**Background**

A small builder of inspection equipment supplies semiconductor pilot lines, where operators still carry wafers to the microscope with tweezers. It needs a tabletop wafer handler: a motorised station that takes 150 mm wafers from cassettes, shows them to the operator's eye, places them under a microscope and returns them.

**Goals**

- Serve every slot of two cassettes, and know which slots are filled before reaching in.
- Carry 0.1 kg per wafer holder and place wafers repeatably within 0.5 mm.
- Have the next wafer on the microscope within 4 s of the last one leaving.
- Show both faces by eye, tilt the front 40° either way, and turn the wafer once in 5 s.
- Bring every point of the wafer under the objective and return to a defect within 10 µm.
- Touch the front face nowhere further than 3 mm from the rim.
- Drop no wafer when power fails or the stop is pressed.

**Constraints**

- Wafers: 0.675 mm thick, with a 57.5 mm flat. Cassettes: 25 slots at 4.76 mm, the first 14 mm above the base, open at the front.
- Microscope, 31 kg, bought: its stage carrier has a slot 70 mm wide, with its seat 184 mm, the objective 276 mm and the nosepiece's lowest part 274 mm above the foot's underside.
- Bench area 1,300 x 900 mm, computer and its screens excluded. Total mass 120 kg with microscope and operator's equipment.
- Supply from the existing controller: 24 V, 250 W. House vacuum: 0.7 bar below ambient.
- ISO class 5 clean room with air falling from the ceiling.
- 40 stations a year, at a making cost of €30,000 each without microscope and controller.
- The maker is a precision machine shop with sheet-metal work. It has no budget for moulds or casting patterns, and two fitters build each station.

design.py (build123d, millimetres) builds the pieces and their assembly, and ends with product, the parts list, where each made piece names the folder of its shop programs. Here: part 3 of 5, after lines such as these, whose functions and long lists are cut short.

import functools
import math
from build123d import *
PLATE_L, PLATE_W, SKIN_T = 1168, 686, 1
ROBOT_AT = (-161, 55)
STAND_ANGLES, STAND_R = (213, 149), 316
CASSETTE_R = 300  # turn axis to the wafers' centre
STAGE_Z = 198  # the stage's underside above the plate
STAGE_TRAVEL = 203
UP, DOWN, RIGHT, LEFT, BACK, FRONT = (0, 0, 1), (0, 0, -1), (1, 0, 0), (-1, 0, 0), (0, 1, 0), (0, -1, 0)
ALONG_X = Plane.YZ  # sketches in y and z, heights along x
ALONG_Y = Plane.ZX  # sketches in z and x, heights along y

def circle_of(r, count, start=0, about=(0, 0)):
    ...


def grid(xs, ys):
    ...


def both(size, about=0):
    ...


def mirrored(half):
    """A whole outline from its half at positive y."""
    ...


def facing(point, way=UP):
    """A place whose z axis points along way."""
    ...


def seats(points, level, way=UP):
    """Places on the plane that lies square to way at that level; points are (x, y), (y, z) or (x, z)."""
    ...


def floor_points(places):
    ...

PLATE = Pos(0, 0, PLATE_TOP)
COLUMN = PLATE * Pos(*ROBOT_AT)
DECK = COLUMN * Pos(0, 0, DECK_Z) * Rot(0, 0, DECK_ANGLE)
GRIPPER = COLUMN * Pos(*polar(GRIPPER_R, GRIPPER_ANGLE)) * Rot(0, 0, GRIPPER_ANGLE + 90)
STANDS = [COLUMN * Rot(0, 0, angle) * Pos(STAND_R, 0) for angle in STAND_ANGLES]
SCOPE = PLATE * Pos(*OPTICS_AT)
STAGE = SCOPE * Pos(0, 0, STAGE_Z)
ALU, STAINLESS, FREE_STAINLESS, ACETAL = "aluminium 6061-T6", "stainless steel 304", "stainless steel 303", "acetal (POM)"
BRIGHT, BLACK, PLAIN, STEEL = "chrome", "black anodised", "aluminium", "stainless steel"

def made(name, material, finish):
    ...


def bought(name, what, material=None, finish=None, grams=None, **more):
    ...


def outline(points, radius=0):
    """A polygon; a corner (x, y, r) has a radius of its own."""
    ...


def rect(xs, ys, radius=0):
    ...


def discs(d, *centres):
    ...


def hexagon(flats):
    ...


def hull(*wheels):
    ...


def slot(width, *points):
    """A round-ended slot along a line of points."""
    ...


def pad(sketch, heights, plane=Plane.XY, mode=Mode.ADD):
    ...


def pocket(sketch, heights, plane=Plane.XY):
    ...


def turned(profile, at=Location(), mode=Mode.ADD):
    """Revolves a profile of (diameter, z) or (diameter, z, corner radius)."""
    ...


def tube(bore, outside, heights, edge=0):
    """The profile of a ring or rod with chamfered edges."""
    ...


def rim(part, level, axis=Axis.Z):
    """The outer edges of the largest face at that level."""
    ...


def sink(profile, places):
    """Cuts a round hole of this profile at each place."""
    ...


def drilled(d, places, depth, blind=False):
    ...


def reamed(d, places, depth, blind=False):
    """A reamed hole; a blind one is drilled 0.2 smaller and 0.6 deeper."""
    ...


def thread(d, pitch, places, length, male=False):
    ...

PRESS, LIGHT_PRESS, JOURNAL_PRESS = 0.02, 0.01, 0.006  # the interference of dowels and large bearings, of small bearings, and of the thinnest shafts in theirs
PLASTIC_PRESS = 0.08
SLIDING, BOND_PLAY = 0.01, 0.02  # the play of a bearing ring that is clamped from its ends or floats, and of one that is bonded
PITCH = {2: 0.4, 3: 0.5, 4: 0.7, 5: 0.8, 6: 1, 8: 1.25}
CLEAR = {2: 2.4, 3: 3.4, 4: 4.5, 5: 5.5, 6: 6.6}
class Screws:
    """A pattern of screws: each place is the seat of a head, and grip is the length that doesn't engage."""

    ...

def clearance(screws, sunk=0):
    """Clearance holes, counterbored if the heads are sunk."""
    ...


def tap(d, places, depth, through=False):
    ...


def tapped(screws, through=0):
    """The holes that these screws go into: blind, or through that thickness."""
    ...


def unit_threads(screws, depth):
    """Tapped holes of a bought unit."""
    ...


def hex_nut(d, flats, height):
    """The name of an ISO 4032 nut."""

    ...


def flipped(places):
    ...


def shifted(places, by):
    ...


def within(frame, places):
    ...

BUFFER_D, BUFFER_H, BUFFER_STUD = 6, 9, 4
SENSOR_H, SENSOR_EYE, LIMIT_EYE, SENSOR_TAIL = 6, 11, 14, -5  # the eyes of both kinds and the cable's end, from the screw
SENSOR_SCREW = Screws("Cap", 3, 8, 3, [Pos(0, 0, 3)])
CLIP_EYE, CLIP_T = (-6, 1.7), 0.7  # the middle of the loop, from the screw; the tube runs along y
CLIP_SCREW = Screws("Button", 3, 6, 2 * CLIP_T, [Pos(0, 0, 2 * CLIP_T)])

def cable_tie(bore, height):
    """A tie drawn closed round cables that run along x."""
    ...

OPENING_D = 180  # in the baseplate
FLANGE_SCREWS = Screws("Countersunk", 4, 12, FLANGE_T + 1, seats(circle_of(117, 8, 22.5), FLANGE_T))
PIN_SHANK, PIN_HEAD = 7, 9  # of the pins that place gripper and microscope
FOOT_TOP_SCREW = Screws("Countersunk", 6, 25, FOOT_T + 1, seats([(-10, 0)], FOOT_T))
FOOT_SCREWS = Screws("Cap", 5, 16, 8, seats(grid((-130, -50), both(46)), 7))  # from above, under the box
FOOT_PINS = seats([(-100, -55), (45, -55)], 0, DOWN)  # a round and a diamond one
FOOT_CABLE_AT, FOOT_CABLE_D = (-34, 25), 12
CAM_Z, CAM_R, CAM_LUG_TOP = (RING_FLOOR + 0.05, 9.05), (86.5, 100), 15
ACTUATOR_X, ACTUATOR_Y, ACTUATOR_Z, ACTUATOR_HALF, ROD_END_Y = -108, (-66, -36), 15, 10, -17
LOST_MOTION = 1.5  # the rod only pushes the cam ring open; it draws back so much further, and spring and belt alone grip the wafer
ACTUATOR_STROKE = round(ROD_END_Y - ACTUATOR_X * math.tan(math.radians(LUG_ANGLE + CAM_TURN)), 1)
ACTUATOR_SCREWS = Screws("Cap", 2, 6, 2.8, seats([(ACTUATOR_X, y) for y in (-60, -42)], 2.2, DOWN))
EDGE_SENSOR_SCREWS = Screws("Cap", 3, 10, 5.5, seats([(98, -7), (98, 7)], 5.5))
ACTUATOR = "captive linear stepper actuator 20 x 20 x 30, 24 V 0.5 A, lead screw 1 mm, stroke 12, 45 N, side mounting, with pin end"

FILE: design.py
@bought("Grip actuator", ACTUATOR, "steel", "black paint", 50)
def make_grip_actuator():
    with BuildPart() as case:
        pad(rect(both(ACTUATOR_HALF, ACTUATOR_Z), both(ACTUATOR_HALF, ACTUATOR_X)), ACTUATOR_Y, ALONG_Y)
        pocket(discs(3.06, (ACTUATOR_Z, ACTUATOR_X)), (ACTUATOR_Y[1] - 12 - ACTUATOR_STROKE - LOST_MOTION, ACTUATOR_Y[1]), ALONG_Y)
        unit_threads(ACTUATOR_SCREWS, 5)
    return case.part


@bought("Grip actuator rod", ACTUATOR, "stainless steel", "ground steel")
def make_grip_actuator_rod():
    with BuildPart() as rod:
        turned(tube(0, 3, (ACTUATOR_Y[1] - 12, ROD_END_Y - 1.5)), facing((ACTUATOR_X, 0, ACTUATOR_Z), BACK))
        turned([(0, CAM_Z[0] + 0.3), (3, CAM_Z[0] + 0.3), (3, CAM_Z[1] + 0.4), (6, CAM_Z[1] + 0.4), (6, ACTUATOR_Z + 2.5), (0, ACTUATOR_Z + 2.5)], Pos(ACTUATOR_X, ROD_END_Y))
    return rod.part


@bought("Edge sensor", "optical wafer edge sensor head, two beams, 24 V 30 mA", "POM", "black plastic", 14)
def make_edge_sensor():
    with BuildPart() as head:
        pad(rect((68, 109), both(14), 3), (0, 9))
        clearance(EDGE_SENSOR_SCREWS, 3.5)
        pocket(discs(2.5, (71, -3), (74, 3)), (8, 9))
    return head.part


# ======================================================================================================
# Microscope stage. The origin lies under the base plate on the microscope's axis
# ======================================================================================================
STAGE_X_RANGE, STAGE_Y_RANGE = (-8, STAGE_TRAVEL - 8), (51.5 - STAGE_TRAVEL, 51.5)
BASE_X, BASE_Y, BASE_T = (-106, 178), (-175, 125), 10
MIDDLE_HALF, MIDDLE_Y, MIDDLE_Z, LEDGE_Y, LEDGE_Z = 143, (-127, 185), (11, 29), -72, 20
TOP_AT, TOP_SIZE, TOP_Z = (-100, 50), (268, 278), (30, 41)
GUIDE_H, GUIDE_W, GUIDE_SUNK, GUIDE_RISE, GUIDE_HOLE = 8, 18, 5, 0.5, 5.5  # size 3 crossed roller guides
GUIDE_L, RUNNER_L, CAGE_L = 275, 265, 157  # the cage goes half as far as the runner, and stays 3 inside the ends of both rails
GUIDE_GRIP, GUIDE_HOLES = 3.5, (-125, -50, 50, 125)  # four of the rails' eleven holes
GUIDE_ROOM = 0.2  # behind the rail that the set screws push against the rollers
Y_GUIDE_X, Y_GUIDE_Y, X_GUIDE_YS = 92, -28, (-60, 165)
Y_SHIFT = TOP_AT[1]
# A guide runs along x with its fixed rail on the side of positive y, standing on z = 0.
Y_GUIDES = [Pos(side * Y_GUIDE_X, Y_GUIDE_Y, BASE_T - GUIDE_SUNK) * Rot(0, 0, -90 * side) for side in (1, -1)]
X_GUIDES = [Pos(0, y, MIDDLE_Z[1] - GUIDE_SUNK) * Rot(0, 0, turn) for y, turn in zip(X_GUIDE_YS, (180, 0))]
Y_RUNNERS = [Pos(0, Y_SHIFT) * at for at in Y_GUIDES]
X_RUNNERS = [Pos(TOP_AT[0], 0) * at for at in X_GUIDES]
GUIDE_SCREWS = Screws("Cap", 3, 8, GUIDE_GRIP, seats([(x, GUIDE_HOLE) for x in GUIDE_HOLES], GUIDE_GRIP))
RUNNER_SCREWS = Screws("Cap", 3, 8, GUIDE_GRIP, seats([(x, -GUIDE_HOLE) for x in GUIDE_HOLES], GUIDE_RISE + GUIDE_H - GUIDE_GRIP, DOWN))
# The second rail of each axis is adjusted with the moving plate in place, and then tightened from below.
Y_PRELOAD, X_PRELOAD = (Screws("Set", 3, length, 0, seats(grid(GUIDE_HOLES, [GUIDE_SUNK / 2]), GUIDE_W / 2 + length, BACK), locked=True).at(guide) for length, guide in ((5, Y_GUIDES[1]), (10, X_GUIDES[1])))
Y_LOCK, X_LOCK = (Screws("Cap", 4, length, grip, seats(grid(GUIDE_HOLES, [GUIDE_HOLE]), -grip, DOWN)).at(guide) for length, grip, guide in ((8, BASE_T - GUIDE_SUNK, Y_GUIDES[1]), (12, 8.5, X_GUIDES[1])))
ADAPTER_HALF, ADAPTER_Y, ADAPTER_T = 35, (-172, 60), 14
ADAPTER_SCREWS = Screws("Cap", 4, 12, 5, seats(grid(both(25), (-110, 45)), 5))
LIGHT_D = 40  # for transmitted light

# A screw drive runs along x with its motor on the side of negative x and the screw's axis at the origin
STAGE_LEAD, BLOCK_HALF, BLOCK_H, MOTOR_BLOCK_X, END_BLOCK_X = 4, 16, 15, (-143, -115), (120, 143)
X_DRIVE = Pos(0, -110, LEDGE_Z + BLOCK_H)
Y_LEDGE_Z = 4
Y_DRIVE = Location(Plane((161, BASE_Y[0] + END_BLOCK_X[1], Y_LEDGE_Z - BLOCK_H), x_dir=FRONT, z_dir=DOWN))
NUT_PLATE_HALF, FLOATING_SEAT, THRUST_SEAT = 7, 13 + SLIDING, 17 + SLIDING
THRUST_XS = (END_BLOCK_X[0] + 1, END_BLOCK_X[0] + 7)  # a matched pair back to back takes the thrust; the bearing at the motor floats
STAGE_NUT_X = THRUST_XS[1] + 6
END_CAP_T, END_CAP_X = 2, END_BLOCK_X[1] + 0.1  # the cap stands off the block, and clamps the outer rings through a spacer
END_CAP_SCREWS = Screws("Button", 3, 6, END_CAP_X - END_BLOCK_X[1] + END_CAP_T, seats(grid(both(12), [-2]), END_CAP_X + END_CAP_T, RIGHT))
NUT_FIRST = MOTOR_BLOCK_X[1] + BUFFER_H + NUT_PLATE_HALF  # the nut plate's middle at the motor's end of the travel
X_NUT, Y_NUT = Pos(NUT_FIRST - STAGE_X_RANGE[0], 0), Pos(NUT_FIRST + STAGE_Y_RANGE[1], 0)
STAGE_NUT_SCREWS = Screws("Cap", 3, 10, 4, seats([(-11.5, 0), (11.5, 0)], NUT_PLATE_HALF + 4, RIGHT))
X_NUT_SCREWS = Screws("Cap", 3, 12, 6, seats([(0, 25.5), (0, 32.7)], TOP_Z[0] + 6 - X_DRIVE.position.Z))
Y_NUT_SCREWS = Screws("Cap", 3, 12, 6, seats([(0, 26.8), (0, 34)], Y_DRIVE.position.Z - MIDDLE_Z[0] - 6, DOWN))
MOTOR_BLOCK_SCREWS, END_BLOCK_SCREWS = (Screws("Cap", 3, 8, 2.8, seats(points, -BLOCK_H - 2.8, DOWN)) for points in ([(-137, 12), (-128, -12)], [(137, 11), (137, -11)]))
STAGE_MOTOR_FACE = facing((MOTOR_BLOCK_X[0], 0, 0), RIGHT)
STAGE_MOTOR_SCREWS = Screws("Cap", 3, 16, 11, seats([(-10, 10), (10, 10)], 11))
STAGE_BUFFERS = [facing((MOTOR_BLOCK_X[1], 0, -11.8), RIGHT), facing((END_BLOCK_X[0], 0, -11.8), LEFT)]
COUPLING_X = (-140, -124)
COUPLING_SETS = Screws("Set", 3, 4, 0, seats([(-136, 0), (-128, 0)], 7), locked=True)
HOOD_T, HOOD_LEGS, HOOD_HOLE, HOOD_THREAD = 1, (29, 8), 3.6, 5.8
LIMIT_SENSORS = [Location(Plane((x, -BLOCK_HALF - HOOD_T, -3), x_dir=way, z_dir=FRONT)) for x, way in ((-118.5, RIGHT), (127.5, LEFT))]  # they see the nut 1.5 before each buffer
HOOD_SCREWS = Screws("Button", 3, 6, HOOD_T, seats(grid(both(139), [5.5]), -BLOCK_HALF - HOOD_T, FRONT))
LIMIT_SCREW = Screws("Cap", 3, 10, 3 + HOOD_T, SENSOR_SCREW.places)

INSERT_SIZE, INSERT_TOP_SIZE, INSERT_LIP, INSERT_H, INSERT_ROOM = 196, 184, 4, 19, 13
INSERT_AT = Pos(*TOP_AT, TOP_Z[1])
INSERT_SCREWS = Screws("Cap", 3, 12, 6, seats(grid(both(84), both(84)), -6, DOWN))
CHUCK_TUBE_Y = 125  # where a clip holds the chuck's tube behind the insert
CHUCK_CLIP = INSERT_AT * Pos(-CLIP_EYE[0], CHUCK_TUBE_Y)
CHUCK_D, CHUCK_T, PEDESTAL_D, PEDESTAL_H, CHUCK_SUNK = 72, 5, 37, 15, 3
LOAD_X, LOAD_Y = STAGE_X_RANGE[0] + 2, STAGE_Y_RANGE[1] - 2  # where the stage waits for a wafer
LOAD_AT = (DECK.inverse() * STAGE * Pos(LOAD_X, LOAD_Y) * INSERT_AT).position
CHUCK_AT = Pos(0, 0, INSERT_H - CHUCK_SUNK)
CHUCK_SCREWS = Screws("Cap", 3, 10, INSERT_H - CHUCK_SUNK - INSERT_ROOM, seats(circle_of(12, 3), INSERT_ROOM - INSERT_H + CHUCK_SUNK, DOWN))


def guide_groove(guides, length, heights):
    """Grooves in which a fixed rail seats against the outer wall."""
    for at, room in zip(guides, (0, GUIDE_ROOM)):
        flat = Pos(at.position.X, at.position.Y) * Rot(0, 0, at.orientation.Z)
        pocket(flat * rect(both(length), (-GUIDE_W / 2 - 0.5, GUIDE_W / 2 + room)), heights)


def runner_groove(guides, length, heights):
    for at in guides:
        flat = Pos(at.position.X, at.position.Y) * Rot(0, 0, at.orientation.Z)
        pocket(flat * rect(both(length), (-GUIDE_W / 2, GUIDE_W / 2 + 0.5)), heights)


@made("Stage adapter", ALU, BLACK)
def make_stage_adapter():
    with BuildPart() as adapter:
        pad(rect(both(ADAPTER_HALF - 0.03), ADAPTER_Y, 3) - discs(LIGHT_D), (-ADAPTER_T, 0))
        chamfer(rim(adapter, -ADAPTER_T), 1)
        tapped(ADAPTER_SCREWS, ADAPTER_T)
    return adapter.part

@made("Stage base", ALU, BLACK)
def make_stage_base():
    motor_y = (Y_DRIVE * Pos(MOTOR_BLOCK_X[0], 0)).position.Y
    ends = [(Y_DRIVE * Pos(x, 0)).position.Y for x in (NUT_FIRST + STAGE_TRAVEL + 11, NUT_FIRST - 11)]
    with BuildPart() as base:
        pad(outline([(BASE_X[0], BASE_Y[0]), (BASE_X[1], BASE_Y[0]), (BASE_X[1], motor_y), (138, motor_y, 6), (138, BASE_Y[1]), (BASE_X[0], BASE_Y[1])], 2), (0, BASE_T))
        guide_groove(Y_GUIDES, 200, (BASE_T - GUIDE_SUNK, BASE_T))
        pocket(rect((121, BASE_X[1]), BASE_Y), (0, Y_LEDGE_Z))
        pocket(rect((121, 139), ends, 4.2) + discs(LIGHT_D), (0, BASE_T))
        tapped(GUIDE_SCREWS.at(Y_GUIDES[0]), BASE_T - GUIDE_SUNK)
        clearance(Y_LOCK)
        tapped(Y_PRELOAD, Y_PRELOAD.length - GUIDE_ROOM)
        clearance(ADAPTER_SCREWS, 5)
        for screws in (MOTOR_BLOCK_SCREWS, END_BLOCK_SCREWS):
            clearance(screws.at(Y_DRIVE), 4)
    return base.part


@made("Stage middle plate", ALU, BLACK)
def make_stage_middle_plate():
    low, high = MIDDLE_Z
    runner = RUNNER_SCREWS.at(*Y_RUNNERS)
    roof = Y_GUIDES[0].position.Z + GUIDE_RISE + GUIDE_H
    with BuildPart() as middle:
        pad(rect(both(MIDDLE_HALF), MIDDLE_Y, 2), MIDDLE_Z)
        pocket(rect(both(MIDDLE_HALF), (MIDDLE_Y[0], LEDGE_Y)), (LEDGE_Z, high))
        pocket(rect(both(58), (-45, 145), 10), MIDDLE_Z)
        guide_groove(X_GUIDES, 200, (high - GUIDE_SUNK, high))
        runner_groove(Y_RUNNERS, 200, (low, roof))
        tapped(GUIDE_SCREWS.at(X_GUIDES[0]))
        clearance(X_LOCK, high - GUIDE_SUNK - low - X_LOCK.grip)
        tapped(Screws("Cap", 3, 8, GUIDE_GRIP, [at for at in runner.places if at.position.Y > LEDGE_Y]))
        tapped(Screws("Cap", 3, 8, GUIDE_GRIP, [at for at in runner.places if at.position.Y < LEDGE_Y]), LEDGE_Z - roof)
        tap(3, shifted(X_PRELOAD.places, 1), X_PRELOAD.length + 1 - GUIDE_ROOM, through=True)
        clearance(Y_NUT_SCREWS.at(Y_DRIVE * Y_NUT), 12)
        for screws in (MOTOR_BLOCK_SCREWS, END_BLOCK_SCREWS):
            clearance(screws.at(X_DRIVE), 7)
    return middle.part


@made("Stage top plate", ALU, BLACK)
def make_stage_top_plate():
    with BuildPart() as top:
        pad(rect(both(TOP_SIZE[0] / 2, TOP_AT[0]), both(TOP_SIZE[1] / 2, TOP_AT[1]), 3), TOP_Z)
        chamfer(rim(top, TOP_Z[1]), 0.8)
        pocket(rect(both(74, TOP_AT[0]), both(74, TOP_AT[1]), 12), TOP_Z)
        runner_groove(X_RUNNERS, 200, (TOP_Z[0], X_GUIDES[0].position.Z + GUIDE_RISE + GUIDE_H))
        tapped(RUNNER_SCREWS.at(*X_RUNNERS))
        clearance(INSERT_SCREWS.at(INSERT_AT), 5)
        tapped(CLIP_SCREW.at(CHUCK_CLIP))
        clearance(X_NUT_SCREWS.at(X_DRIVE * X_NUT), 5)
    return top.part


def guide_section(side, ridge):
    """A rail's section: its vee, or the rollers that stand out of it."""
    mid, inner, outer = GUIDE_H / 2 + (GUIDE_RISE / 2 if ridge else -GUIDE_RISE / 2), side * 0.7, side * GUIDE_W / 2
    vee = [(inner, mid + 1.4), (-side * 0.7, mid + 1.4), (-side * 2.1, mid), (-side * 0.7, mid - 1.4), (inner, mid - 1.4)] if ridge else [(inner, mid + 1.44), (side * 2.14, mid), (inner, mid - 1.44)]
    return outline([(inner, 0), (outer, 0), (outer, GUIDE_H), (inner, GUIDE_H), *vee])


GUIDE = f"crossed roller guide rail, size 3, stainless, {GUIDE_L} long, with anti-creep cage of 31 rollers, {CAGE_L} long"


@bought("Guide rail", GUIDE, "stainless steel", "ground steel", 135)
def make_guide_rail():
    with BuildPart() as rail:
        pad(guide_section(1, True), both(GUIDE_L / 2), ALONG_X)  # rollers and cage
        clearance(GUIDE_SCREWS, GUIDE_H - GUIDE_GRIP)
    return rail.part


@bought("Adjusting guide rail", GUIDE + ", holes tapped M4", "stainless steel", "ground steel", 135)
def make_adjusting_guide_rail():
    with BuildPart() as rail:
        pad(guide_section(1, True), both(GUIDE_L / 2), ALONG_X)
        clearance(GUIDE_SCREWS, GUIDE_H - GUIDE_GRIP)
        tap(4, flipped(shifted(GUIDE_SCREWS.places, -GUIDE_GRIP)), GUIDE_GRIP, through=True)
    return rail.part


@bought("Guide runner", f"crossed roller guide rail, size 3, stainless, cut to {RUNNER_L}", "stainless steel", "ground steel", 119)
def make_guide_runner():
    with BuildPart() as rail:
        pad(Pos(0, GUIDE_RISE) * guide_section(-1, False), both(RUNNER_L / 2), ALONG_X)
        clearance(RUNNER_SCREWS, GUIDE_H - GUIDE_GRIP)
    return rail.part


def drive_block(xs, bore):
    """A block of a screw drive; bore is a profile of (diameter, x)."""
    pad(rect(both(BLOCK_HALF), both(BLOCK_H)), xs, ALONG_X)
    chamfer(edges().filter_by(Axis.X).group_by(Axis.Z)[-1], 1)
    turned([(0, xs[0]), *bore, (0, xs[1])], facing((0, 0, 0), RIGHT), Mode.SUBTRACT)


@made("Motor block", ALU, BLACK)
def make_motor_block():
    low, high = MOTOR_BLOCK_X
    with BuildPart() as block:
        drive_block(MOTOR_BLOCK_X, [(18.8, low), (18, low + 0.4), (18, high - 7), (FLOATING_SEAT, high - 7), (FLOATING_SEAT, high - 0.3), (13.6, high)])
        clearance(STAGE_MOTOR_SCREWS.at(STAGE_MOTOR_FACE), 17)
        drilled(3.4, shifted(COUPLING_SETS.places, BLOCK_H - 7), 8)  # for the key
        tapped(MOTOR_BLOCK_SCREWS)
        tapped(LIMIT_SCREW.at(LIMIT_SENSORS[0]))
        tap(3, shifted(HOOD_SCREWS.places[:1], -HOOD_T), HOOD_THREAD)
        tap(3, STAGE_BUFFERS[:1], BUFFER_STUD + 0.8)
    return block.part


@made("End block", ALU, BLACK)
def make_end_block():
    low, high = END_BLOCK_X
    with BuildPart() as block:
        drive_block(END_BLOCK_X, [(14, low), (14, THRUST_XS[0]), (THRUST_SEAT, THRUST_XS[0]), (THRUST_SEAT, high - 0.3), (17.6, high)])
        tapped(END_BLOCK_SCREWS)
        tapped(LIMIT_SCREW.at(LIMIT_SENSORS[1]))
        tapped(END_CAP_SCREWS)
        tap(3, shifted(HOOD_SCREWS.places[1:], -HOOD_T), HOOD_THREAD)
        tap(3, STAGE_BUFFERS[1:], BUFFER_STUD + 0.8)
    return block.part


@made("Thrust spacer", FREE_STAINLESS, STEEL)
def make_thrust_spacer():
    with BuildPart() as spacer:
        turned(tube(14, 16.9, (STAGE_NUT_X, END_CAP_X)))
    return spacer.part


def end_cap_blank():
    return rect(both(BLOCK_HALF), both(BLOCK_H), 2)


def end_cap_holes():
    return [(6, 0, 0), *[(CLEAR[3], at.position.Y, at.position.Z) for at in END_CAP_SCREWS.places]]


@made("End cap", "aluminium 5052-H32", BLACK)
def make_end_cap():
    with BuildPart() as cap:
        pad(end_cap_blank() - [discs(d, (y, z)) for d, y, z in end_cap_holes()], (END_CAP_X, END_CAP_X + END_CAP_T), ALONG_X)
    return cap.part


def hood_holes():
    """For its own screws, and the limit sensors' screws and eyes."""
    return [*HOOD_SCREWS.places, *[at * Pos(x, 0) for at in LIMIT_SENSORS for x in (0, LIMIT_EYE)]]


@made("Drive hood", "aluminium 5052-H32", BLACK)
def make_drive_hood():
    half, top, (long, short) = BLOCK_HALF, BLOCK_H, HOOD_LEGS
    with BuildPart() as hood:
        pad(outline([(-half - HOOD_T, top - long), (-half, top - long), (-half, top, HOOD_T), (half, top, HOOD_T), (half, top - short), (half + HOOD_T, top - short),
                     (half + HOOD_T, top + HOOD_T, 2 * HOOD_T), (-half - HOOD_T, top + HOOD_T, 2 * HOOD_T)]), (MOTOR_BLOCK_X[0], END_BLOCK_X[1]), ALONG_X)
        drilled(HOOD_HOLE, hood_holes(), HOOD_T)
    return hood.part


def nut_plate(arm, screws):
    with BuildPart() as plate:
        pad(outline([(-15, -13, 1), *arm, (15, 13, 1), (-15, 13, 1)]), both(NUT_PLATE_HALF), ALONG_X)
        sink([(0, 0), (16.8, 0), (16, -0.4), (16, -2 * NUT_PLATE_HALF), (0, -2 * NUT_PLATE_HALF)], [facing((NUT_PLATE_HALF, 0, 0), RIGHT)])
        tapped(STAGE_NUT_SCREWS)
        tapped(screws, 8 if screws is X_NUT_SCREWS else 0)
    return plate.part


@made("X nut plate", ALU, BLACK)
def make_x_nut_plate():
    return nut_plate([(36.5, -13), (36.5, -5), (15, -5, 3.2)], X_NUT_SCREWS)


@made("Y nut plate", ALU, BLACK)
def make_y_nut_plate():
    end = Y_DRIVE.position.Z - MIDDLE_Z[0]
    return nut_plate([(23, -13, 3.2), (23, end), (38, end), (38, -5, 3), (15, -5, 3.2)], Y_NUT_SCREWS)


STAGE_SCREW = "ground ball screw and nut 8 x 4, thread 236 long, 1.3 kN"
STAGE_MOTOR = "DC servo motor 40 mm, 24 V 30 W, 0.12 N m, 2400 rpm, with 2500-line encoder and hand knob"


@bought("Stage ball screw", STAGE_SCREW, "bearing steel", "bright steel", 100)
def make_stage_ball_screw():
    start, shoulder, end, journal = MOTOR_BLOCK_X[1] - 1.3, THRUST_XS[0], STAGE_NUT_X + 5, 6 + JOURNAL_PRESS
    with BuildPart() as screw:
        turned([(0, -131.5), (5.4, -131.5), (journal, -131.2), (journal, start), (8, start), (8, shoulder), (6 - SLIDING, shoulder), (6 - SLIDING, end - 5.3), (5, end - 5.3), (5, end), (0, end)])
        thread(8, STAGE_LEAD, [Pos(0, 0, shoulder)], shoulder - start, male=True)
        thread(5, 0.5, [Pos(0, 0, end)], 5.3, male=True)
    return screw.part


@bought("Stage ball nut", STAGE_SCREW, "bearing steel", "grey steel", 32)
def make_stage_ball_nut():
    face = NUT_PLATE_HALF
    with BuildPart() as nut:
        pad(discs(30) & rect(both(15), both(8.5)), (face, face + 4))
        turned(tube(0, 15.96, (face - 18, face + 0.5), 0.4))
        pocket(discs(8), (face - 18, face + 4))
        clearance(STAGE_NUT_SCREWS.seen_from(facing((0, 0, 0), RIGHT)))
        thread(8, STAGE_LEAD, [Pos(0, 0, face + 4)], 22)
    return nut.part


@bought("Coupling", "bellows coupling 15 x 16, bores 6 and 6", "aluminium", PLAIN, 6)
def make_coupling():
    with BuildPart() as coupling:
        turned(tube(6, 15, COUPLING_X, 0.3), facing((0, 0, 0), RIGHT))
        tap(3, shifted(COUPLING_SETS.places, 0.5), 5.5, through=True)
    return coupling.part


@bought("Stage motor", STAGE_MOTOR, "steel", "black paint", 330)
def make_stage_motor():
    with BuildPart() as case:
        turned([(0, 1.5), (17.96, 1.5), (17.96, 0), (39, 0), (40, -0.5), (40, -25), (39, -26), (40, -27), (40, -80, 2), (0, -80)])
        pad(rect(both(9), (-33, -15), 7), (-56, -2))  # the pod of its plug
        pocket(discs(6.06), (-80, 2))
        unit_threads(STAGE_MOTOR_SCREWS, 6)
    return case.part


@bought("Stage motor shaft", STAGE_MOTOR, "steel", "chrome")
def make_stage_motor_shaft():
    with BuildPart() as shaft:
        turned([(0, 10.5), (6, 10.5), (6, -80.5), (0, -80.5)])
        turned(tube(0, 24, (-95, -80.3), 1))
        pocket(discs(2, *circle_of(12.4, 16)), (-95, -80))
    return shaft.part


@made("Stage insert", ALU, "#b4b4ae paint")
def make_stage_insert():
    with BuildPart() as insert:
        pad(rect(both(INSERT_TOP_SIZE / 2), both(INSERT_TOP_SIZE / 2), 7), (INSERT_LIP, INSERT_H))
        fillet(rim(insert, INSERT_H), 4)
        pad(rect(both(INSERT_SIZE / 2), both(INSERT_SIZE / 2), 8), (0, INSERT_LIP))
        pocket(rect(both(78), both(78), 12) + rect(both(3), (70, INSERT_SIZE / 2)), (0, 6))  # hollow, with a way out for the tube
        pocket(rect(both(78), both(78), 12), (6, INSERT_ROOM))
        pocket(discs(CHUCK_D + 0.2), (INSERT_H - CHUCK_SUNK, INSERT_H))
        drilled(7, [CHUCK_AT], CHUCK_SCREWS.grip)
        clearance(CHUCK_SCREWS.at(CHUCK_AT))
        tapped(INSERT_SCREWS)
    return insert.part


@made("Chuck", ALU, BLACK)
def make_chuck():
    with BuildPart() as chuck:
        turned([(0, 0), (CHUCK_D - 1, 0), (CHUCK_D, 0.5), (CHUCK_D, CHUCK_T - 0.5), (CHUCK_D - 1, CHUCK_T), (PEDESTAL_D, CHUCK_T), (PEDESTAL_D, PEDESTAL_H - 0.5), (PEDESTAL_D - 1, PEDESTAL_H), (0, PEDESTAL_H)])
        for d in (16, 29):
            turned(tube(d - 2, d + 2, (PEDESTAL_H - 0.5, PEDESTAL_H)), mode=Mode.SUBTRACT)
        pocket(slot(2.5, (-14, 0), (14, 0)), (PEDESTAL_H - 0.5, PEDESTAL_H))
        sink([(0, 0), (3, 0), (3, -4.5), (2.5, -4.5), (2.5, -PEDESTAL_H), (0, -PEDESTAL_H)], [facing((0, 0, 0), DOWN)])
        thread(3, PITCH[3], [facing((0, 0, 0), DOWN)], 4.5)
        tapped(CHUCK_SCREWS)
    return chuck.part


# ======================================================================================================
# Cassette stands. x points away from the robot; the origin lies under the column's middle
# ======================================================================================================
STAND_HALF, STAND_H, SHELL_T, SHELL_R, STAND_END_T = (71, 66), 220, 1.5, 10, 12
STAND_END_SCREWS = Screws("Cap", 6, 16, 5.5, seats(grid(both(50), both(45)), 5.5))
STAND_FOOT_SCREWS = Screws("Cap", 6, 16, 6.5, STAND_END_SCREWS.places)  # the same, through the skin too
STAND_TOP_AT = Pos(0, 0, STAND_H) * Rot(180, 0, 0)
SHELL_SCREW_X, SHELL_HOLE, SHELL_GAP = 14, 3.8, 0.3
PLATFORM_X, PLATFORM_HALF, PLATFORM_BASE_Z, PLATFORM_Z = (-86, 124), 108, (STAND_H, 233), (234, 248)
LEVEL_PUSH = Screws("Set", 5, 12, 0, seats([(98, -16), (-58, 88), (-58, -88)], PLATFORM_Z[0] - 12, DOWN))
LEVEL_PULL = Screws("Cap", 4, 16, 9, seats([(98, 16), (-44, 88), (-44, -88)], PLATFORM_Z[0] - 9, DOWN))
NEST_X, NEST_HALF, NEST_Z, NEST_BAR = (-78, 116), 92, (PLATFORM_Z[1], 256), 5
NEST_PINS = seats([(108, 0), (-60, 0)], PLATFORM_Z[1])
KNOB_AT = facing((NEST_PINS[0].position.X + 4, 0, 241), RIGHT)
CASSETTE_AT = Pos(CASSETTE_R - STAND_R, 0, NEST_Z[1])
CASSETTE_H, SLOTS, SLOT_PITCH, FIRST_SLOT = 143, 25, 4.76, 14  # SEMI E1, 150 mm
CASSETTE_SIDE = [(-70, 81), (30, 81), (64, 48), (93, 48)]
H_BAR_X = (-8, 8)
NEST_LEAD_IN, NEST_LEAD_ANGLE = 3, 30  # a cassette that is let go 2 aside slides home
NEST_KEY = ((55, 70), (74, 88))  # from the cassette's middle: the walls of one that is turned round stand on these, and its switch stays open
SWITCH_AT = (CASSETTE_AT.position.X, 0)  # under the H-bar


def shell_screws(xs, zs, side):
    return Screws("Button", 3, 6, SHELL_T, seats(grid(xs, zs), side * STAND_HALF[1], (0, side, 0)))


@made("Stand end", ALU, PLAIN)
def make_stand_end():
    with BuildPart() as end:
        pad(rect(both(STAND_HALF[0] - SHELL_T - 0.3), both(STAND_HALF[1] - SHELL_T), SHELL_R) - rect(both(36), both(34), 12), (0, STAND_END_T))
        clearance(STAND_END_SCREWS, 7)
        for side in (1, -1):
            tapped(shell_screws(both(SHELL_SCREW_X), [STAND_END_T / 2], side))
    return end.part


SHELL_SCREW_ZS = (STAND_END_T / 2, STAND_H - STAND_END_T / 2)


@made("Stand shell", STAINLESS, BRIGHT)
def make_stand_shell():
    (x, y), t = STAND_HALF, SHELL_T
    with BuildPart() as shell:
        pad(outline(mirrored([(x, y, SHELL_R), (SHELL_GAP, y), (SHELL_GAP, y - t), (x - t, y - t, SHELL_R - t)])), (0, STAND_H))
        for side in (1, -1):
            drilled(SHELL_HOLE, shell_screws([SHELL_SCREW_X], SHELL_SCREW_ZS, side).places, t)
    return shell.part


@made("Platform base", ALU, BLACK)
def make_platform_base():
    thick = PLATFORM_BASE_Z[1] - PLATFORM_BASE_Z[0]
    with BuildPart() as base:
        pad(rect(PLATFORM_X, both(PLATFORM_HALF), 10), PLATFORM_BASE_Z)
        fillet(rim(base, PLATFORM_BASE_Z[0]), 3)
        pocket(rect(both(36), both(34), 12), PLATFORM_BASE_Z)
        tapped(STAND_END_SCREWS.at(STAND_TOP_AT), thick)
        tap(5, shifted(LEVEL_PUSH.places, 2), thick, through=True)
        clearance(LEVEL_PULL, 5)
    return base.part


@made("Platform", ALU, BLACK)
def make_platform():
    thick = PLATFORM_Z[1] - PLATFORM_Z[0]
    with BuildPart() as platform:
        pad(rect(PLATFORM_X, both(PLATFORM_HALF), 10), PLATFORM_Z)
        fillet(rim(platform, PLATFORM_Z[1]), 4)
        pocket(rect((10, 84), both(80), 10), (PLATFORM_Z[0], PLATFORM_Z[1] - 5))
        tapped(LEVEL_PULL)
        drilled(8.1, NEST_PINS, thick)
        tap(8, seats([SWITCH_AT], PLATFORM_Z[1]), thick, through=True)
        tap(4, [KNOB_AT * Pos(0, 0, 12)], 13, through=True)
    return platform.part


@made("Cassette nest", ALU, BLACK)
def make_cassette_nest():
    x, top = CASSETTE_AT.position.X, NEST_Z[1]
    with BuildPart() as nest:
        pad(rect(NEST_X, both(NEST_HALF), 6), NEST_Z)
        bars = [rect((x + CASSETTE_SIDE[-1][0] + 0.5, 100), both(75), 3)]
        bars += [rect(both(3, x + end + way * 3.3), both(77.6), 2) for end, way in zip(H_BAR_X, (-1, 1))]  # ribs that locate the H-bar
        bars += [rect([x + at for at in NEST_KEY[0]], [side * y for y in NEST_KEY[1]], 2) for side in (1, -1)]
        for bar in bars:
            pad(bar, (top, top + NEST_BAR - NEST_LEAD_IN))
            extrude(Plane.XY.offset(top + NEST_BAR - NEST_LEAD_IN) * bar, amount=NEST_LEAD_IN, dir=UP, taper=NEST_LEAD_ANGLE)
        reamed(8 - PRESS, flipped(NEST_PINS), top - NEST_Z[0])
        drilled(10, seats([SWITCH_AT], top), top - NEST_Z[0])
    return nest.part


@bought("Nest knob", "knurled thumb screw M4 x 20", "stainless steel", BRIGHT, 14)
def make_nest_knob():
    with BuildPart() as knob:
        turned([(0, 0), (4, 0), (4, 15), (9, 15), (9, 22), (15, 22, 1), (15, 32, 2), (0, 32)])
        thread(4, PITCH[4], [Pos(0, 0, 15)], 15, male=True)
    return knob.part


@bought("Cassette switch", "plunger switch M8, 24 V 20 mA, thread lock", "stainless steel", STEEL, 8)
def make_cassette_switch():
    with BuildPart() as switch:
        turned([(0, -26), (8, -26), (8, -4), (4, -4), (4, 0, 1), (0, 0)])
        thread(8, PITCH[8], [Pos(0, 0, -4)], 22, male=True)
    return switch.part


@bought("Cassette", "wafer cassette 150 mm, 25 slots, H-bar", "PP", "#5563cf plastic", 310)
def make_cassette():
    (mouth, half), knee, heel, tip = CASSETTE_SIDE
    inner = [(tip[0], tip[1] - 3), (heel[0] - 1.2, heel[1] - 3), (knee[0] - 1.2, half - 3), (mouth, half - 3)]
    shelf = outline([(mouth + 2, half - 2), (knee[0] - 1, half - 2), (heel[0] - 1, heel[1] - 1), (heel[0] - 8, heel[1] - 5), (knee[0] - 5, half - 12), (mouth + 6, half - 12)])
    slits = Sketch() + [rect(xs, (heel[1] + 3, half + 1)) for xs in ((-53, -37), (-22, -6), (9, heel[0]))]
    levels = [FIRST_SLOT + k * SLOT_PITCH for k in range(SLOTS)]
    with BuildPart() as cassette:
        pad(outline([*CASSETTE_SIDE, *inner]) + rect((mouth - 1, mouth + 3), (half - 3, half + 7)), (0, CASSETTE_H - 4))
        extrude([Pos(0, 0, z - 1.4) * shelf.face() for z in levels], amount=1.4, dir=UP)
        extrude([Pos(0, 0, z + 0.6) * face for z in levels for face in slits.faces()], amount=2, dir=UP, mode=Mode.SUBTRACT)
        pad(outline([(-58, 0), (heel[0] + 2, 0), (heel[0] + 2, heel[1]), (knee[0] + 10, half - 6), (0, half - 6), (0, half + 1), (-58, half + 1)]), (CASSETTE_H - 2.5, CASSETTE_H))  # end wall
        pad(outline([(-58, half - 7), (knee[0] - 3, half - 7), (heel[0] - 3, heel[1] - 3), (heel[0] + 2, heel[1] - 3), (heel[0] + 2, heel[1]), (knee[0] + 1, half - 2), (-58, half - 2)]), (CASSETTE_H - 6, CASSETTE_H - 2.5))
        pad(rect(H_BAR_X, (0, half - 2)), (0, 8))
        mirror(about=Plane.XZ)
    return cassette.part


# ======================================================================================================
# Baseplate. z = 0 is the face of its skin
# ======================================================================================================
SKIN_DEPTH, SKIN_RELIEF, SKIN_CORNER, PLATE_T = 25, 2.5, 2, 12
VENT_D, VENT_RINGS, VENT_COUNT = 5, (159, 184, 209, 234), 60
VENTS = [p for r in VENT_RINGS for p in circle_of(r, VENT_COUNT, about=ROBOT_AT)]
FEET, FOOT_NUT = grid((-540, 0, 540), (-300, 300)), hex_nut(8, 13, 6.8)
UNDER = -31  # the level of the cables' runs under the plate
SOCKET_XS, SOCKET_Z, SOCKET_D = (-281, -221, -181, -141, -101, -61), -14, 12  # in the rear edge: power, signals, gripper, stage X, stage Y and vacuum
SOCKET_HOLE = SOCKET_D + 0.3
SOCKETS = seats([(x, SOCKET_Z) for x in SOCKET_XS], PLATE_W / 2, BACK)
# The power socket is a D-sub of shell size 3 (IEC 60807), fitted from behind; its sections are (mean width, height)
D_SUB_CUTOUT, D_SUB_SHELL, D_SUB_MOUTH, D_SUB_BODY, D_SUB_SLANT = (41, 11.4), (39, 9.4), (38, 8.4), (38, 10.6), 10
D_SUB_FLANGE, D_SUB_FLANGE_T, D_SUB_HOLE, D_SUB_HOLES = (53, 12.5), 1, 3.2, grid(both(23.5), [0])
SOCKET_DEPTH = 14  # behind the skin's face
HANGERS = [facing((x, PLATE_W / 2 - 74, -SKIN_T - PLATE_T), DOWN) * Rot(0, 0, 90) for x in SOCKET_XS]
WING_T, WING_SEAT = 22, 15  # of the microscope's foot
SCOPE_SCREWS = Screws("Cap", 6, 25, WING_SEAT + SKIN_T, seats([*grid(both(170), [320]), *grid(both(115), [385])], WING_SEAT))  # from above, through its foot
SCOPE_PINS = [Pos(0, y, -SKIN_T) * Rot(0, 0, 90) for y in (-120, 380)]  # a round and a diamond one
STAGE_CABLE_HOLES = [(140, -178), (505, 70), (120, 280)]
CABLE_WAY_D = 12


def on_plate(frame):
    return PLATE.inverse() * frame


def plate_screws():
    """All screws go into the baseplate from above."""
    return [FLANGE_SCREWS.at(on_plate(COLUMN)), STAND_FOOT_SCREWS.at(*map(on_plate, STANDS)), FOOT_TOP_SCREW.at(on_plate(GRIPPER)), FOOT_SCREWS.at(on_plate(GRIPPER)), SCOPE_SCREWS.at(on_plate(SCOPE))]


def pin_holes(frame, pins):
    return floor_points(within(on_plate(frame), pins))


def cable_ways():
    return [*STAGE_CABLE_HOLES, *floor_points([on_plate(GRIPPER) * Pos(*FOOT_CABLE_AT), *map(on_plate, STANDS)])]


def skin_holes():
    """(diameter, x, y) of every hole in the skin's face."""
    groups = [(OPENING_D + 1, [ROBOT_AT]), (VENT_D, VENTS), (CABLE_WAY_D + 2, cable_ways()), (7, [*pin_holes(GRIPPER, FOOT_PINS), *pin_holes(SCOPE, SCOPE_PINS)])]
    return [(d, x, y) for d, points in [*groups, *[(screws.d + 1.5, screws.points()) for screws in plate_screws()]] for x, y in points]


def d_shape(width, height):
    lean = height / 2 * math.tan(math.radians(D_SUB_SLANT))
    return outline([(-width / 2 - lean, -height / 2), (width / 2 + lean, -height / 2), (width / 2 - lean, height / 2), (lean - width / 2, height / 2)], height / 4)


@made("Baseplate", ALU, PLAIN)
def make_baseplate():
    top = -SKIN_T
    notch = rect((SOCKET_XS[0] - 45, SOCKET_XS[-1] + 25), (PLATE_W / 2 - 42, PLATE_W), 10)
    with BuildPart() as plate:
        pad(rect(both(PLATE_L / 2 - 3), both(PLATE_W / 2 - 3), 5) - notch - discs(OPENING_D, ROBOT_AT), (top - PLATE_T, top))
        drilled(VENT_D, seats(VENTS, top), PLATE_T)
        drilled(CABLE_WAY_D, seats(cable_ways(), top), PLATE_T)
        for screws in plate_screws():
            tapped(screws, PLATE_T)
        tap(8, seats(FEET, top), PLATE_T, through=True)
        reamed(6, seats(pin_holes(GRIPPER, FOOT_PINS), top), PLATE_T)
        reamed(6 - PRESS, seats(pin_holes(SCOPE, SCOPE_PINS), top), PLATE_T)
    return plate.part


@made("Baseplate skin", STAINLESS, BRIGHT)
def make_baseplate_skin():
    t = SKIN_T

    def folded(half):
        side = [(half, -SKIN_DEPTH), (half, 0, 2 * t)]
        inner = [(half - t, -t, t), (half - t, -SKIN_DEPTH)]
        return [*side, *[(-u, *rest) for u, *rest in reversed(side)], *[(-u, *rest) for u, *rest in reversed(inner)], *inner]

    with BuildPart() as skin:
        pad(outline(folded(PLATE_W / 2)), both(PLATE_L / 2 - SKIN_RELIEF), ALONG_X)
        pad(outline([(z, x, *r) for x, z, *r in folded(PLATE_L / 2)]), both(PLATE_W / 2 - SKIN_RELIEF), ALONG_Y)
        fillet(skin.edges().group_by(Axis.Z)[0].group_by(SortBy.LENGTH)[0], SKIN_CORNER)
        extrude([discs(d, (x, y)).face() for d, x, y in skin_holes()], amount=t, dir=DOWN, mode=Mode.SUBTRACT)
        pocket(d_shape(*D_SUB_CUTOUT) + discs(D_SUB_HOLE, *D_SUB_HOLES), (-t, 0), Plane(SOCKETS[0]))
        drilled(SOCKET_HOLE, SOCKETS[1:], t)
    return skin.part


@bought("Cable bush", "cable bush 12 x 9, 13 long, push-in grommet with collar", "PA6", "black plastic", 0.7)
def make_cable_bush():
    with BuildPart() as bush:
        turned(tube(9, CABLE_WAY_D + PLASTIC_PRESS, (-SKIN_T - PLATE_T, 0), 0.4))
        turned(tube(10, CABLE_WAY_D + 1.5, (-SKIN_T, 0)))
    return bush.part


@bought("Cable hanger", "self-adhesive cable tie standoff 19 x 19, 18 high, with tie", "PA6", "white plastic", 1.5)
def make_cable_hanger():
    height = -SKIN_T - PLATE_T - UNDER
    with BuildPart() as hanger:
        pad(rect(both(9.5), both(9.5), 2), (0, 2))
        pad(discs(5), (2, height - 3.2))
        cable_tie(5.4, height)
    return hanger.part


@bought("Levelling foot", "levelling foot, fixed base M8 x 25, base 30, 100 kg", "steel", "black plastic", 22)
def make_levelling_foot():
    with BuildPart() as foot:
        turned([(0, 0), (30, 0), (30, 5), (14, 7), (8, 7), (8, 38), (0, 38)])
        pad(hexagon(14), (7, 13))
        thread(8, PITCH[8], [Pos(0, 0, 38)], 25, male=True)
    return foot.part


def panel_fitting(bore):
    with BuildPart() as fitting:
        turned([(0, -SOCKET_DEPTH), (SOCKET_D, -SOCKET_DEPTH), (SOCKET_D, 0), (SOCKET_D, 12), (bore, 12), (bore, 3), (0, 3)])
        pad(hexagon(15), (0, 2.5))
        thread(SOCKET_D, 1, [Location()], SOCKET_DEPTH, male=True)
    return fitting.part


# The 24 V rail takes the two heavy contacts; the four servo motors, 3 A at most, and the brake's feed take ten of the others.
@bought("Power socket", "24 V DC power inlet, combination D-sub 17W2, panel, male, 20 A on each of 2 power contacts, 15 contacts of size 20", "steel", "nickel", 22)
def make_power_socket():
    face = -SKIN_T
    with BuildPart() as socket:
        pad(rect(both(D_SUB_FLANGE[0] / 2), both(D_SUB_FLANGE[1] / 2), 1) - discs(D_SUB_HOLE, *D_SUB_HOLES), (face - D_SUB_FLANGE_T, face))
        pad(d_shape(*D_SUB_BODY), (-SOCKET_DEPTH, face))
        pad(d_shape(*D_SUB_SHELL) - d_shape(*D_SUB_MOUTH), (face, face + 6))  # its pins
    return socket.part


@bought("Jack post", "D-sub jack post, male-female hexagon standoff M3 x 5 + 6, 5 across flats, thread lock", "steel", "nickel", 0.9)
def make_jack_post():
    with BuildPart() as post:
        turned(tube(0, 3, (-6, 1), 0.3))
        pad(hexagon(5), (0, 5))
        tap(3, [Pos(0, 0, 5)], 4, through=True)
        thread(3, PITCH[3], [Location()], 6, male=True)
    return post.part


@bought("Panel socket", "panel socket M12, 17 poles, keyed, 30 V, 1.5 A a pole", "brass", "nickel", 16)  # the robot's encoder lines, mapping line and RS-485
def make_panel_socket():
    return panel_fitting(9)


@bought("Gripper socket", "panel socket M12, 5 poles, keyed, 60 V, 4 A a pole", "brass", "nickel", 16)  # 24 V, 2 A at most, and RS-485
def make_gripper_socket():
    return panel_fitting(9)


@bought("Stage socket", "panel socket M12, 12 poles, keyed, 30 V, 1.5 A a pole", "brass", "nickel", 16)  # each motor lead, 1.3 A and 2.5 A at its peak, takes two poles
def make_stage_socket():
    return panel_fitting(9)


@bought("Vacuum inlet", "bulkhead push-in reducer M12, tube 6 to tube 4", "brass", "nickel", 14)
def make_vacuum_inlet():
    return panel_fitting(6)


@bought("Panel nut", "panel nut M12 x 1", "brass", "nickel", 2)
def make_panel_nut():
    with BuildPart() as nut:
        pad(hexagon(15) - discs(SOCKET_D), (0, 3))
        thread(SOCKET_D, 1, [Pos(0, 0, 3)], 3)
    return nut.part


# ======================================================================================================
# The bought microscope, from the plate's face under its axis, and what lies beside it; their own leads are left off
# ======================================================================================================
MICROSCOPE = "wafer inspection microscope with binocular tube and camera port, 100-240 V"
WHITE, GREY = "#ecebe0 paint", "#a3a49c paint"
SCOPE_HALF, SCOPE_FRONT, SCOPE_BASE_H, SCOPE_COLUMN_Y = 84, -184, 150, (250, 455)
FOCUS_AT = (-102, 49)
CHEEK = 20
CHUCK_HANGER = facing((-62, SCOPE_COLUMN_Y[0], 190), FRONT)  # holds the chuck's tube under the stage's sweep
STAGE_CLAMPS = Screws("Set", 5, 20, 0, seats([(y, STAGE_Z - 7) for y in (-130, 20)], ADAPTER_HALF - 0.03 + CHEEK, RIGHT))
EYE_TILT, EYE_SPREAD = 32, 39
BINOCULAR = Pos(4, -190, 529) * Rot(90 - EYE_TILT, 0, 0)  # z runs toward the eyes
PORT_AT = Pos(2, 12, 605)
ARM_PLAN = mirrored([(-106, 0, 250), (-88, 73, 8), (250, 84, 0), (455, 84, 6)])  # (y, x)
HEAD_PLAN = mirrored([(-158, 0, 250), (-143, 69, 5), (-20, 75, 400), (290, 70, 12)])

# Each part of the microscope sits on a spigot: diameter, length and places
EYES = [Pos(x, 15, 12) for x in both(EYE_SPREAD)]
SPIGOTS = {
    "focus knob": (12, 10, [facing((side * SCOPE_HALF, *FOCUS_AT), (side, 0, 0)) for side in (1, -1)]),
    "button": (8, 6, seats([(-64, 58), (-64, 37), (10, 27), (35, 27), (60, 27)], SCOPE_FRONT, FRONT)),
    "thumb wheel": (6, 8, [facing((x, SCOPE_FRONT + 44, 112), FRONT) for x in both(61)]),
    "handle": (10, 15, [facing((-SCOPE_HALF, 408, 333), LEFT)]),
    "nosepiece": (50, 8, [facing((0, 10, 343), DOWN)]),
    "tube": (42, 8, [Pos(0, -20, 427)]),
    "camera tube": (38, 12, [PORT_AT]),
    "camera plug": (10, 8, [facing((-22, 0, 56), LEFT)]),
    "binocular": (40, 10, [facing((4, -138, 478), FRONT)]),
    "hinge cap": (12, 8, [Pos(0, -7, 12)]),
    "eyepiece": (30, 20, EYES),
    "eye lens": (24, 2, [Pos(0, 0, 86)]),
}
SCREWED_ON = {"handle": 1.5, "tube": 1, "binocular": 1, "camera tube": 1, "eyepiece": 0.75}


def sockets(*names):
    for name in names:
        d, length, places = SPIGOTS[name]
        sink([(0, 3), (d, 3), (d, -length), (0, -length)], places)
        if name in SCREWED_ON:
            thread(d, SCREWED_ON[name], places, length)


def spigot(name, at=Location(), above=1):
    d, length, _ = SPIGOTS[name]
    turned(tube(0, d, (-length, above)), at)
    if name in SCREWED_ON:
        thread(d, SCREWED_ON[name], [at], length, male=True)

def plan_of(points, grown=0):
    return outline([(x, y - grown, r) for y, x, r in points])


def clip(sketch, heights, plane=Plane.XY):
    pad(sketch, heights, plane, Mode.INTERSECT)


@bought("Microscope stand", MICROSCOPE, "aluminium", WHITE, 19000)
def make_microscope_stand():
    front, (throat, rear) = SCOPE_FRONT, SCOPE_COLUMN_Y
    with BuildPart() as arm:
        pad(outline([(-110, 343), (120, 343, 200), (throat, 305, 40), (throat, 100), (rear, 100), (rear, 426, 10), (290, 468), (-88, 418), (-110, 418)]), both(90), ALONG_X)
        clip(plan_of(ARM_PLAN), (0, 500))
    side = outline([(front, 0), (rear, 0), (rear, SCOPE_BASE_H), (front + 30, SCOPE_BASE_H, 18), (front, 72, 120)])
    with BuildPart() as stand:
        pad(side, both(SCOPE_HALF), ALONG_X)
        fillet([e for x in both(SCOPE_HALF) for e in rim(stand, x, Axis.X) if e.center().Z > 1 and e.center().Y < rear - 1], 6)
        for x in both(SCOPE_HALF - 7):  # the seams of the front panel
            pocket((side - Pos(0.8, -0.8) * side) & rect((front - 1, -140), (0, 200)), both(0.4, x), ALONG_X)
        pocket(rect(both(4, -64), both(3, front)) + rect(both(4, 64), both(3, front)), (0, 4))  # its catches
        drilled(4, seats(grid(both(68), [-146]), SCOPE_BASE_H), 3)
        turned(tube(0, 36, (-2, 21), 1), facing((-SCOPE_HALF, -27, 62), LEFT))  # the boss behind the left focus knob
        wing = [(80, -10), (112, 0, 10), (158, 150, 20), (200, 155, 8), (200, 340, 30), (80, rear - 5)]
        pad(outline([*wing, *[(-x, *rest) for x, *rest in reversed(wing)]]), (0, WING_T))
        add(arm.part)
        for x in both(61):  # windows of the two thumb wheels
            pocket(rect(both(4, x), (front - 5, front + 44)), (98, SCOPE_BASE_H - 4))
        drilled(9, seats([(44, 395), (-53, 352)], -90, LEFT), 22)
        sockets("focus knob", "button", "thumb wheel", "handle", "nosepiece", "tube")
        clearance(SCOPE_SCREWS, WING_T - WING_SEAT)
        drilled(7, SCOPE_SCREWS.places, WING_SEAT)  # ISO 273 coarse, since the pins place the stand
        drilled(6, flipped(SCOPE_PINS), PIN_HEAD + 2)
    return stand.part


@bought("Microscope tube", MICROSCOPE, "aluminium", WHITE, 5000)
def make_microscope_tube():
    x, y, z = PORT_AT.position
    with BuildPart() as head:
        pad(outline([(-170, 424), (-110, 424), (-110, 418), (-88, 418), (290, 468), (290, 512, 8), (-50, 548, 300), (-170, 528)]), both(90), ALONG_X)
        clip(plan_of(HEAD_PLAN), (400, 600))
        clip(outline([(400, -90), (400, 90), (470, 80), (560, 58), (560, -58), (470, -80)]), (-200, 300), ALONG_Y)
        pocket(rect(both(46), (-170, -138)), (443, 500))  # the recess in which the binocular swings
        pad(rect(both(32, x), both(32, y), 4), (520, z - 40))
        pad(rect(both(31.5, x), both(31.5, y), 4), (z - 40, z))
        pad(rect(both(7, x - 42), both(9, y + 12), 2), (520, z - 58))  # the socket of the camera's lead
        spigot("tube", SPIGOTS["tube"][2][0], 6)
        sockets("camera tube", "binocular")
    return head.part


@bought("Microscope stage carrier", MICROSCOPE, "aluminium", GREY, 2500)
def make_microscope_stage_carrier():
    seat = STAGE_Z - ADAPTER_T
    with BuildPart() as carrier:
        pad(rect(both(78), (-140, SCOPE_COLUMN_Y[0])), (SCOPE_BASE_H, seat - 12))
        pad(rect(both(ADAPTER_HALF + CHEEK), (-165, 100), 3), (seat - 12, STAGE_Z - 1))
        pocket(rect(both(ADAPTER_HALF), (-170, ADAPTER_Y[1])), (seat, STAGE_Z))
        tap(5, shifted(STAGE_CLAMPS.places, 0.03), CHEEK, through=True)
    return carrier.part


@bought("Microscope focus knob", MICROSCOPE, "ABS", "#26262c plastic", 150)
def make_microscope_focus_knob():
    with BuildPart() as knob:
        turned([(0, 0), (84, 0), (84, 10, 3), (70, 11), (66, 41, 6), (40, 42), (38, 61, 4), (0, 61)])
        pocket(discs(5, *circle_of(35.4, 18)), (14, 42))
        spigot("focus knob")
    return knob.part


@bought("Microscope button", MICROSCOPE, "ABS", "black plastic")
def make_microscope_button():
    with BuildPart() as button:
        turned([(0, 0), (11, 0), (11, 3, 1), (0, 3)])
        spigot("button")
    return button.part


@bought("Microscope thumb wheel", MICROSCOPE, "ABS", "black plastic")
def make_microscope_thumb_wheel():
    with BuildPart() as wheel:
        pad(discs(92, (-4, -12)) & rect((-14, 34), (0, 44)), both(3.5), ALONG_X)
        spigot("thumb wheel")
    return wheel.part


@bought("Microscope display", MICROSCOPE, "ABS", "#77787a plastic")
def make_microscope_display():
    with BuildPart() as panel:
        pad(plan_of(ARM_PLAN, 2) - plan_of(ARM_PLAN), (340, 380))
        clip(rect((345, 375), both(51), 4), (-120, 0), ALONG_Y)
        pocket(discs(5, *[(356, 16 * k - 40) for k in range(6)]), (-120, 0), ALONG_Y)
    return panel.part


@bought("Microscope nosepiece", MICROSCOPE, "aluminium", GREY, 1400)
def make_microscope_nosepiece():
    with BuildPart() as nose:
        turned([(0, 343), (140, 343), (164, 326, 4), (150, 312), (0, 312)], Pos(0, 10))
        pad(rect(both(20), (-52, -38), 4), (274, 314))
        turned([(0, 276), (14, 276), (28, 286), (28, 313), (0, 313)])
        spigot("nosepiece", SPIGOTS["nosepiece"][2][0])
    return nose.part


@bought("Microscope binocular", MICROSCOPE, "aluminium", GREY, 1500)
def make_microscope_binocular():
    with BuildPart() as body:
        pad(outline([(0, -42, 70), (74, 0, 6), (62, 30, 8), (0, 14, 20), (-62, 30, 8), (-74, 0, 6)]), (-85, 12))
        add(BINOCULAR.inverse() * make_microscope_tube(), mode=Mode.SUBTRACT)
        spigot("binocular", BINOCULAR.inverse() * SPIGOTS["binocular"][2][0], 10)
        sockets("hinge cap", "eyepiece")
    return body.part


@bought("Microscope hinge cap", MICROSCOPE, "aluminium", WHITE, 40)
def make_microscope_hinge_cap():
    with BuildPart() as cap:
        turned([(0, 0), (45, 0), (45, 12, 3), (6, 14), (6, 12), (0, 12)])
        spigot("hinge cap")
    return cap.part


@bought("Microscope eyepiece", MICROSCOPE, "aluminium", "black paint", 220)
def make_microscope_eyepiece():
    with BuildPart() as eyepiece:
        turned([(0, 0), (42, 0), (42, 22), (38, 26), (38, 50), (42, 52), (42, 92, 3), (31, 92), (29, 86), (0, 86)])
        pad(hull((0, 0, 18), (-25, 5, 5)), (0, 4))  # its flange, with a screw's recess
        drilled(4, seats([(-25, 5)], 4), 2)
        spigot("eyepiece")
        sockets("eye lens")
    return eyepiece.part


@bought("Microscope eye lens", MICROSCOPE, "glass", "#7a4a8c plastic")
def make_microscope_eye_lens():
    with BuildPart() as lens:
        turned([(0, 0), (28, 0), (28, 1), (0, 2.5)])
        spigot("eye lens")
    return lens.part


@bought("Microscope camera tube", MICROSCOPE, "aluminium", "#55565a paint", 350)
def make_microscope_camera_tube():
    with BuildPart() as port:
        turned([(0, 0), (58, 0), (58, 11), (52, 12), (52, 19), (44, 20), (44, 75, 2), (0, 75)])
        spigot("camera tube")
        sockets("camera plug")
    return port.part


@bought("Microscope camera plug", MICROSCOPE, "ABS", GREY, 40)
def make_microscope_camera_plug():
    with BuildPart() as plug:
        pad(outline([(-52, 2, 3), (-34, 2), (-31, 38), (-22, 38), (-22, 75), (-46, 75), (-52, 32, 20)]), both(15), Plane.XZ)
        spigot("camera plug", SPIGOTS["camera plug"][2][0])
    return plug.part


@bought("Microscope handle", MICROSCOPE, "stainless steel", STEEL, 300)
def make_microscope_handle():
    with BuildPart() as handle:
        turned(tube(0, 19, (0, 138), 1))
        spigot("handle")
    return handle.part


PAD_AT = PLATE * Pos(474, -158) * Rot(0, 0, -4)
TOUCHSCREEN_AT = Pos(614, -352, 0) * Rot(0, 0, -4)
TOUCHSCREEN_FACE = Pos(0, 0, 44) * Rot(62, 0, 0)
LAPTOP_AT = Pos(826, -245, 0) * Rot(0, 0, -2)
LAPTOP_LID = Pos(0, 4, 16) * Rot(68, 0, 0)
READER_AT = PLATE * Pos(-440, -296)


@bought("Joystick pad", "joystick control pad of the stage, 5 V", "ABS", "#d9d8cb plastic", 650)
def make_joystick_pad():
    with BuildPart() as case:
        pad(outline([(-122, 0), (130, 0), (130, 52, 6), (60, 52, 20), (-10, 30, 60), (-122, 26, 8)]), both(61), ALONG_X)
        fillet([e for x in both(61) for e in rim(case, x, Axis.X) if e.center().Z > 1], 5)
        pocket(rect(both(20, -6), (22, 70), 3), (30, 60))
        pocket(rect((40, 54), (56, 84), 2), (45, 60))
        pocket(rect(both(70), both(140)) - rect(both(60.4), (-121.4, 129.4), 5), (9, 9.8))  # the seam of its two shells
        turned([(0, 28), (12, 28), (12, 62), (30, 70), (30, 100, 8), (0, 100)], Pos(-6, 46))
    return case.part


TOUCHSCREEN = "touchscreen monitor 7 inch on a stand, USB 5 V"
LAPTOP = "laptop computer 15 inch"


@bought("Touchscreen", TOUCHSCREEN, "ABS", "black plastic", 600)
def make_touchscreen():
    with BuildPart() as case:
        pad(rect(both(69), (0, 205), 4), (-16, 0), Plane(TOUCHSCREEN_FACE * Pos(0, 6, 0)))
        pocket(rect(both(47), (22, 184)), (-1, 0), Plane(TOUCHSCREEN_FACE * Pos(0, 6, 0)))
        pad(outline([(20, 0), (150, 0), (150, 6), (104, 6), (72, 160), (62, 140), (90, 6), (20, 6)]), (-20, 4), ALONG_X)
        pad(rect((-26, 8), (0, 150), 5), (0, 6))
    return case.part
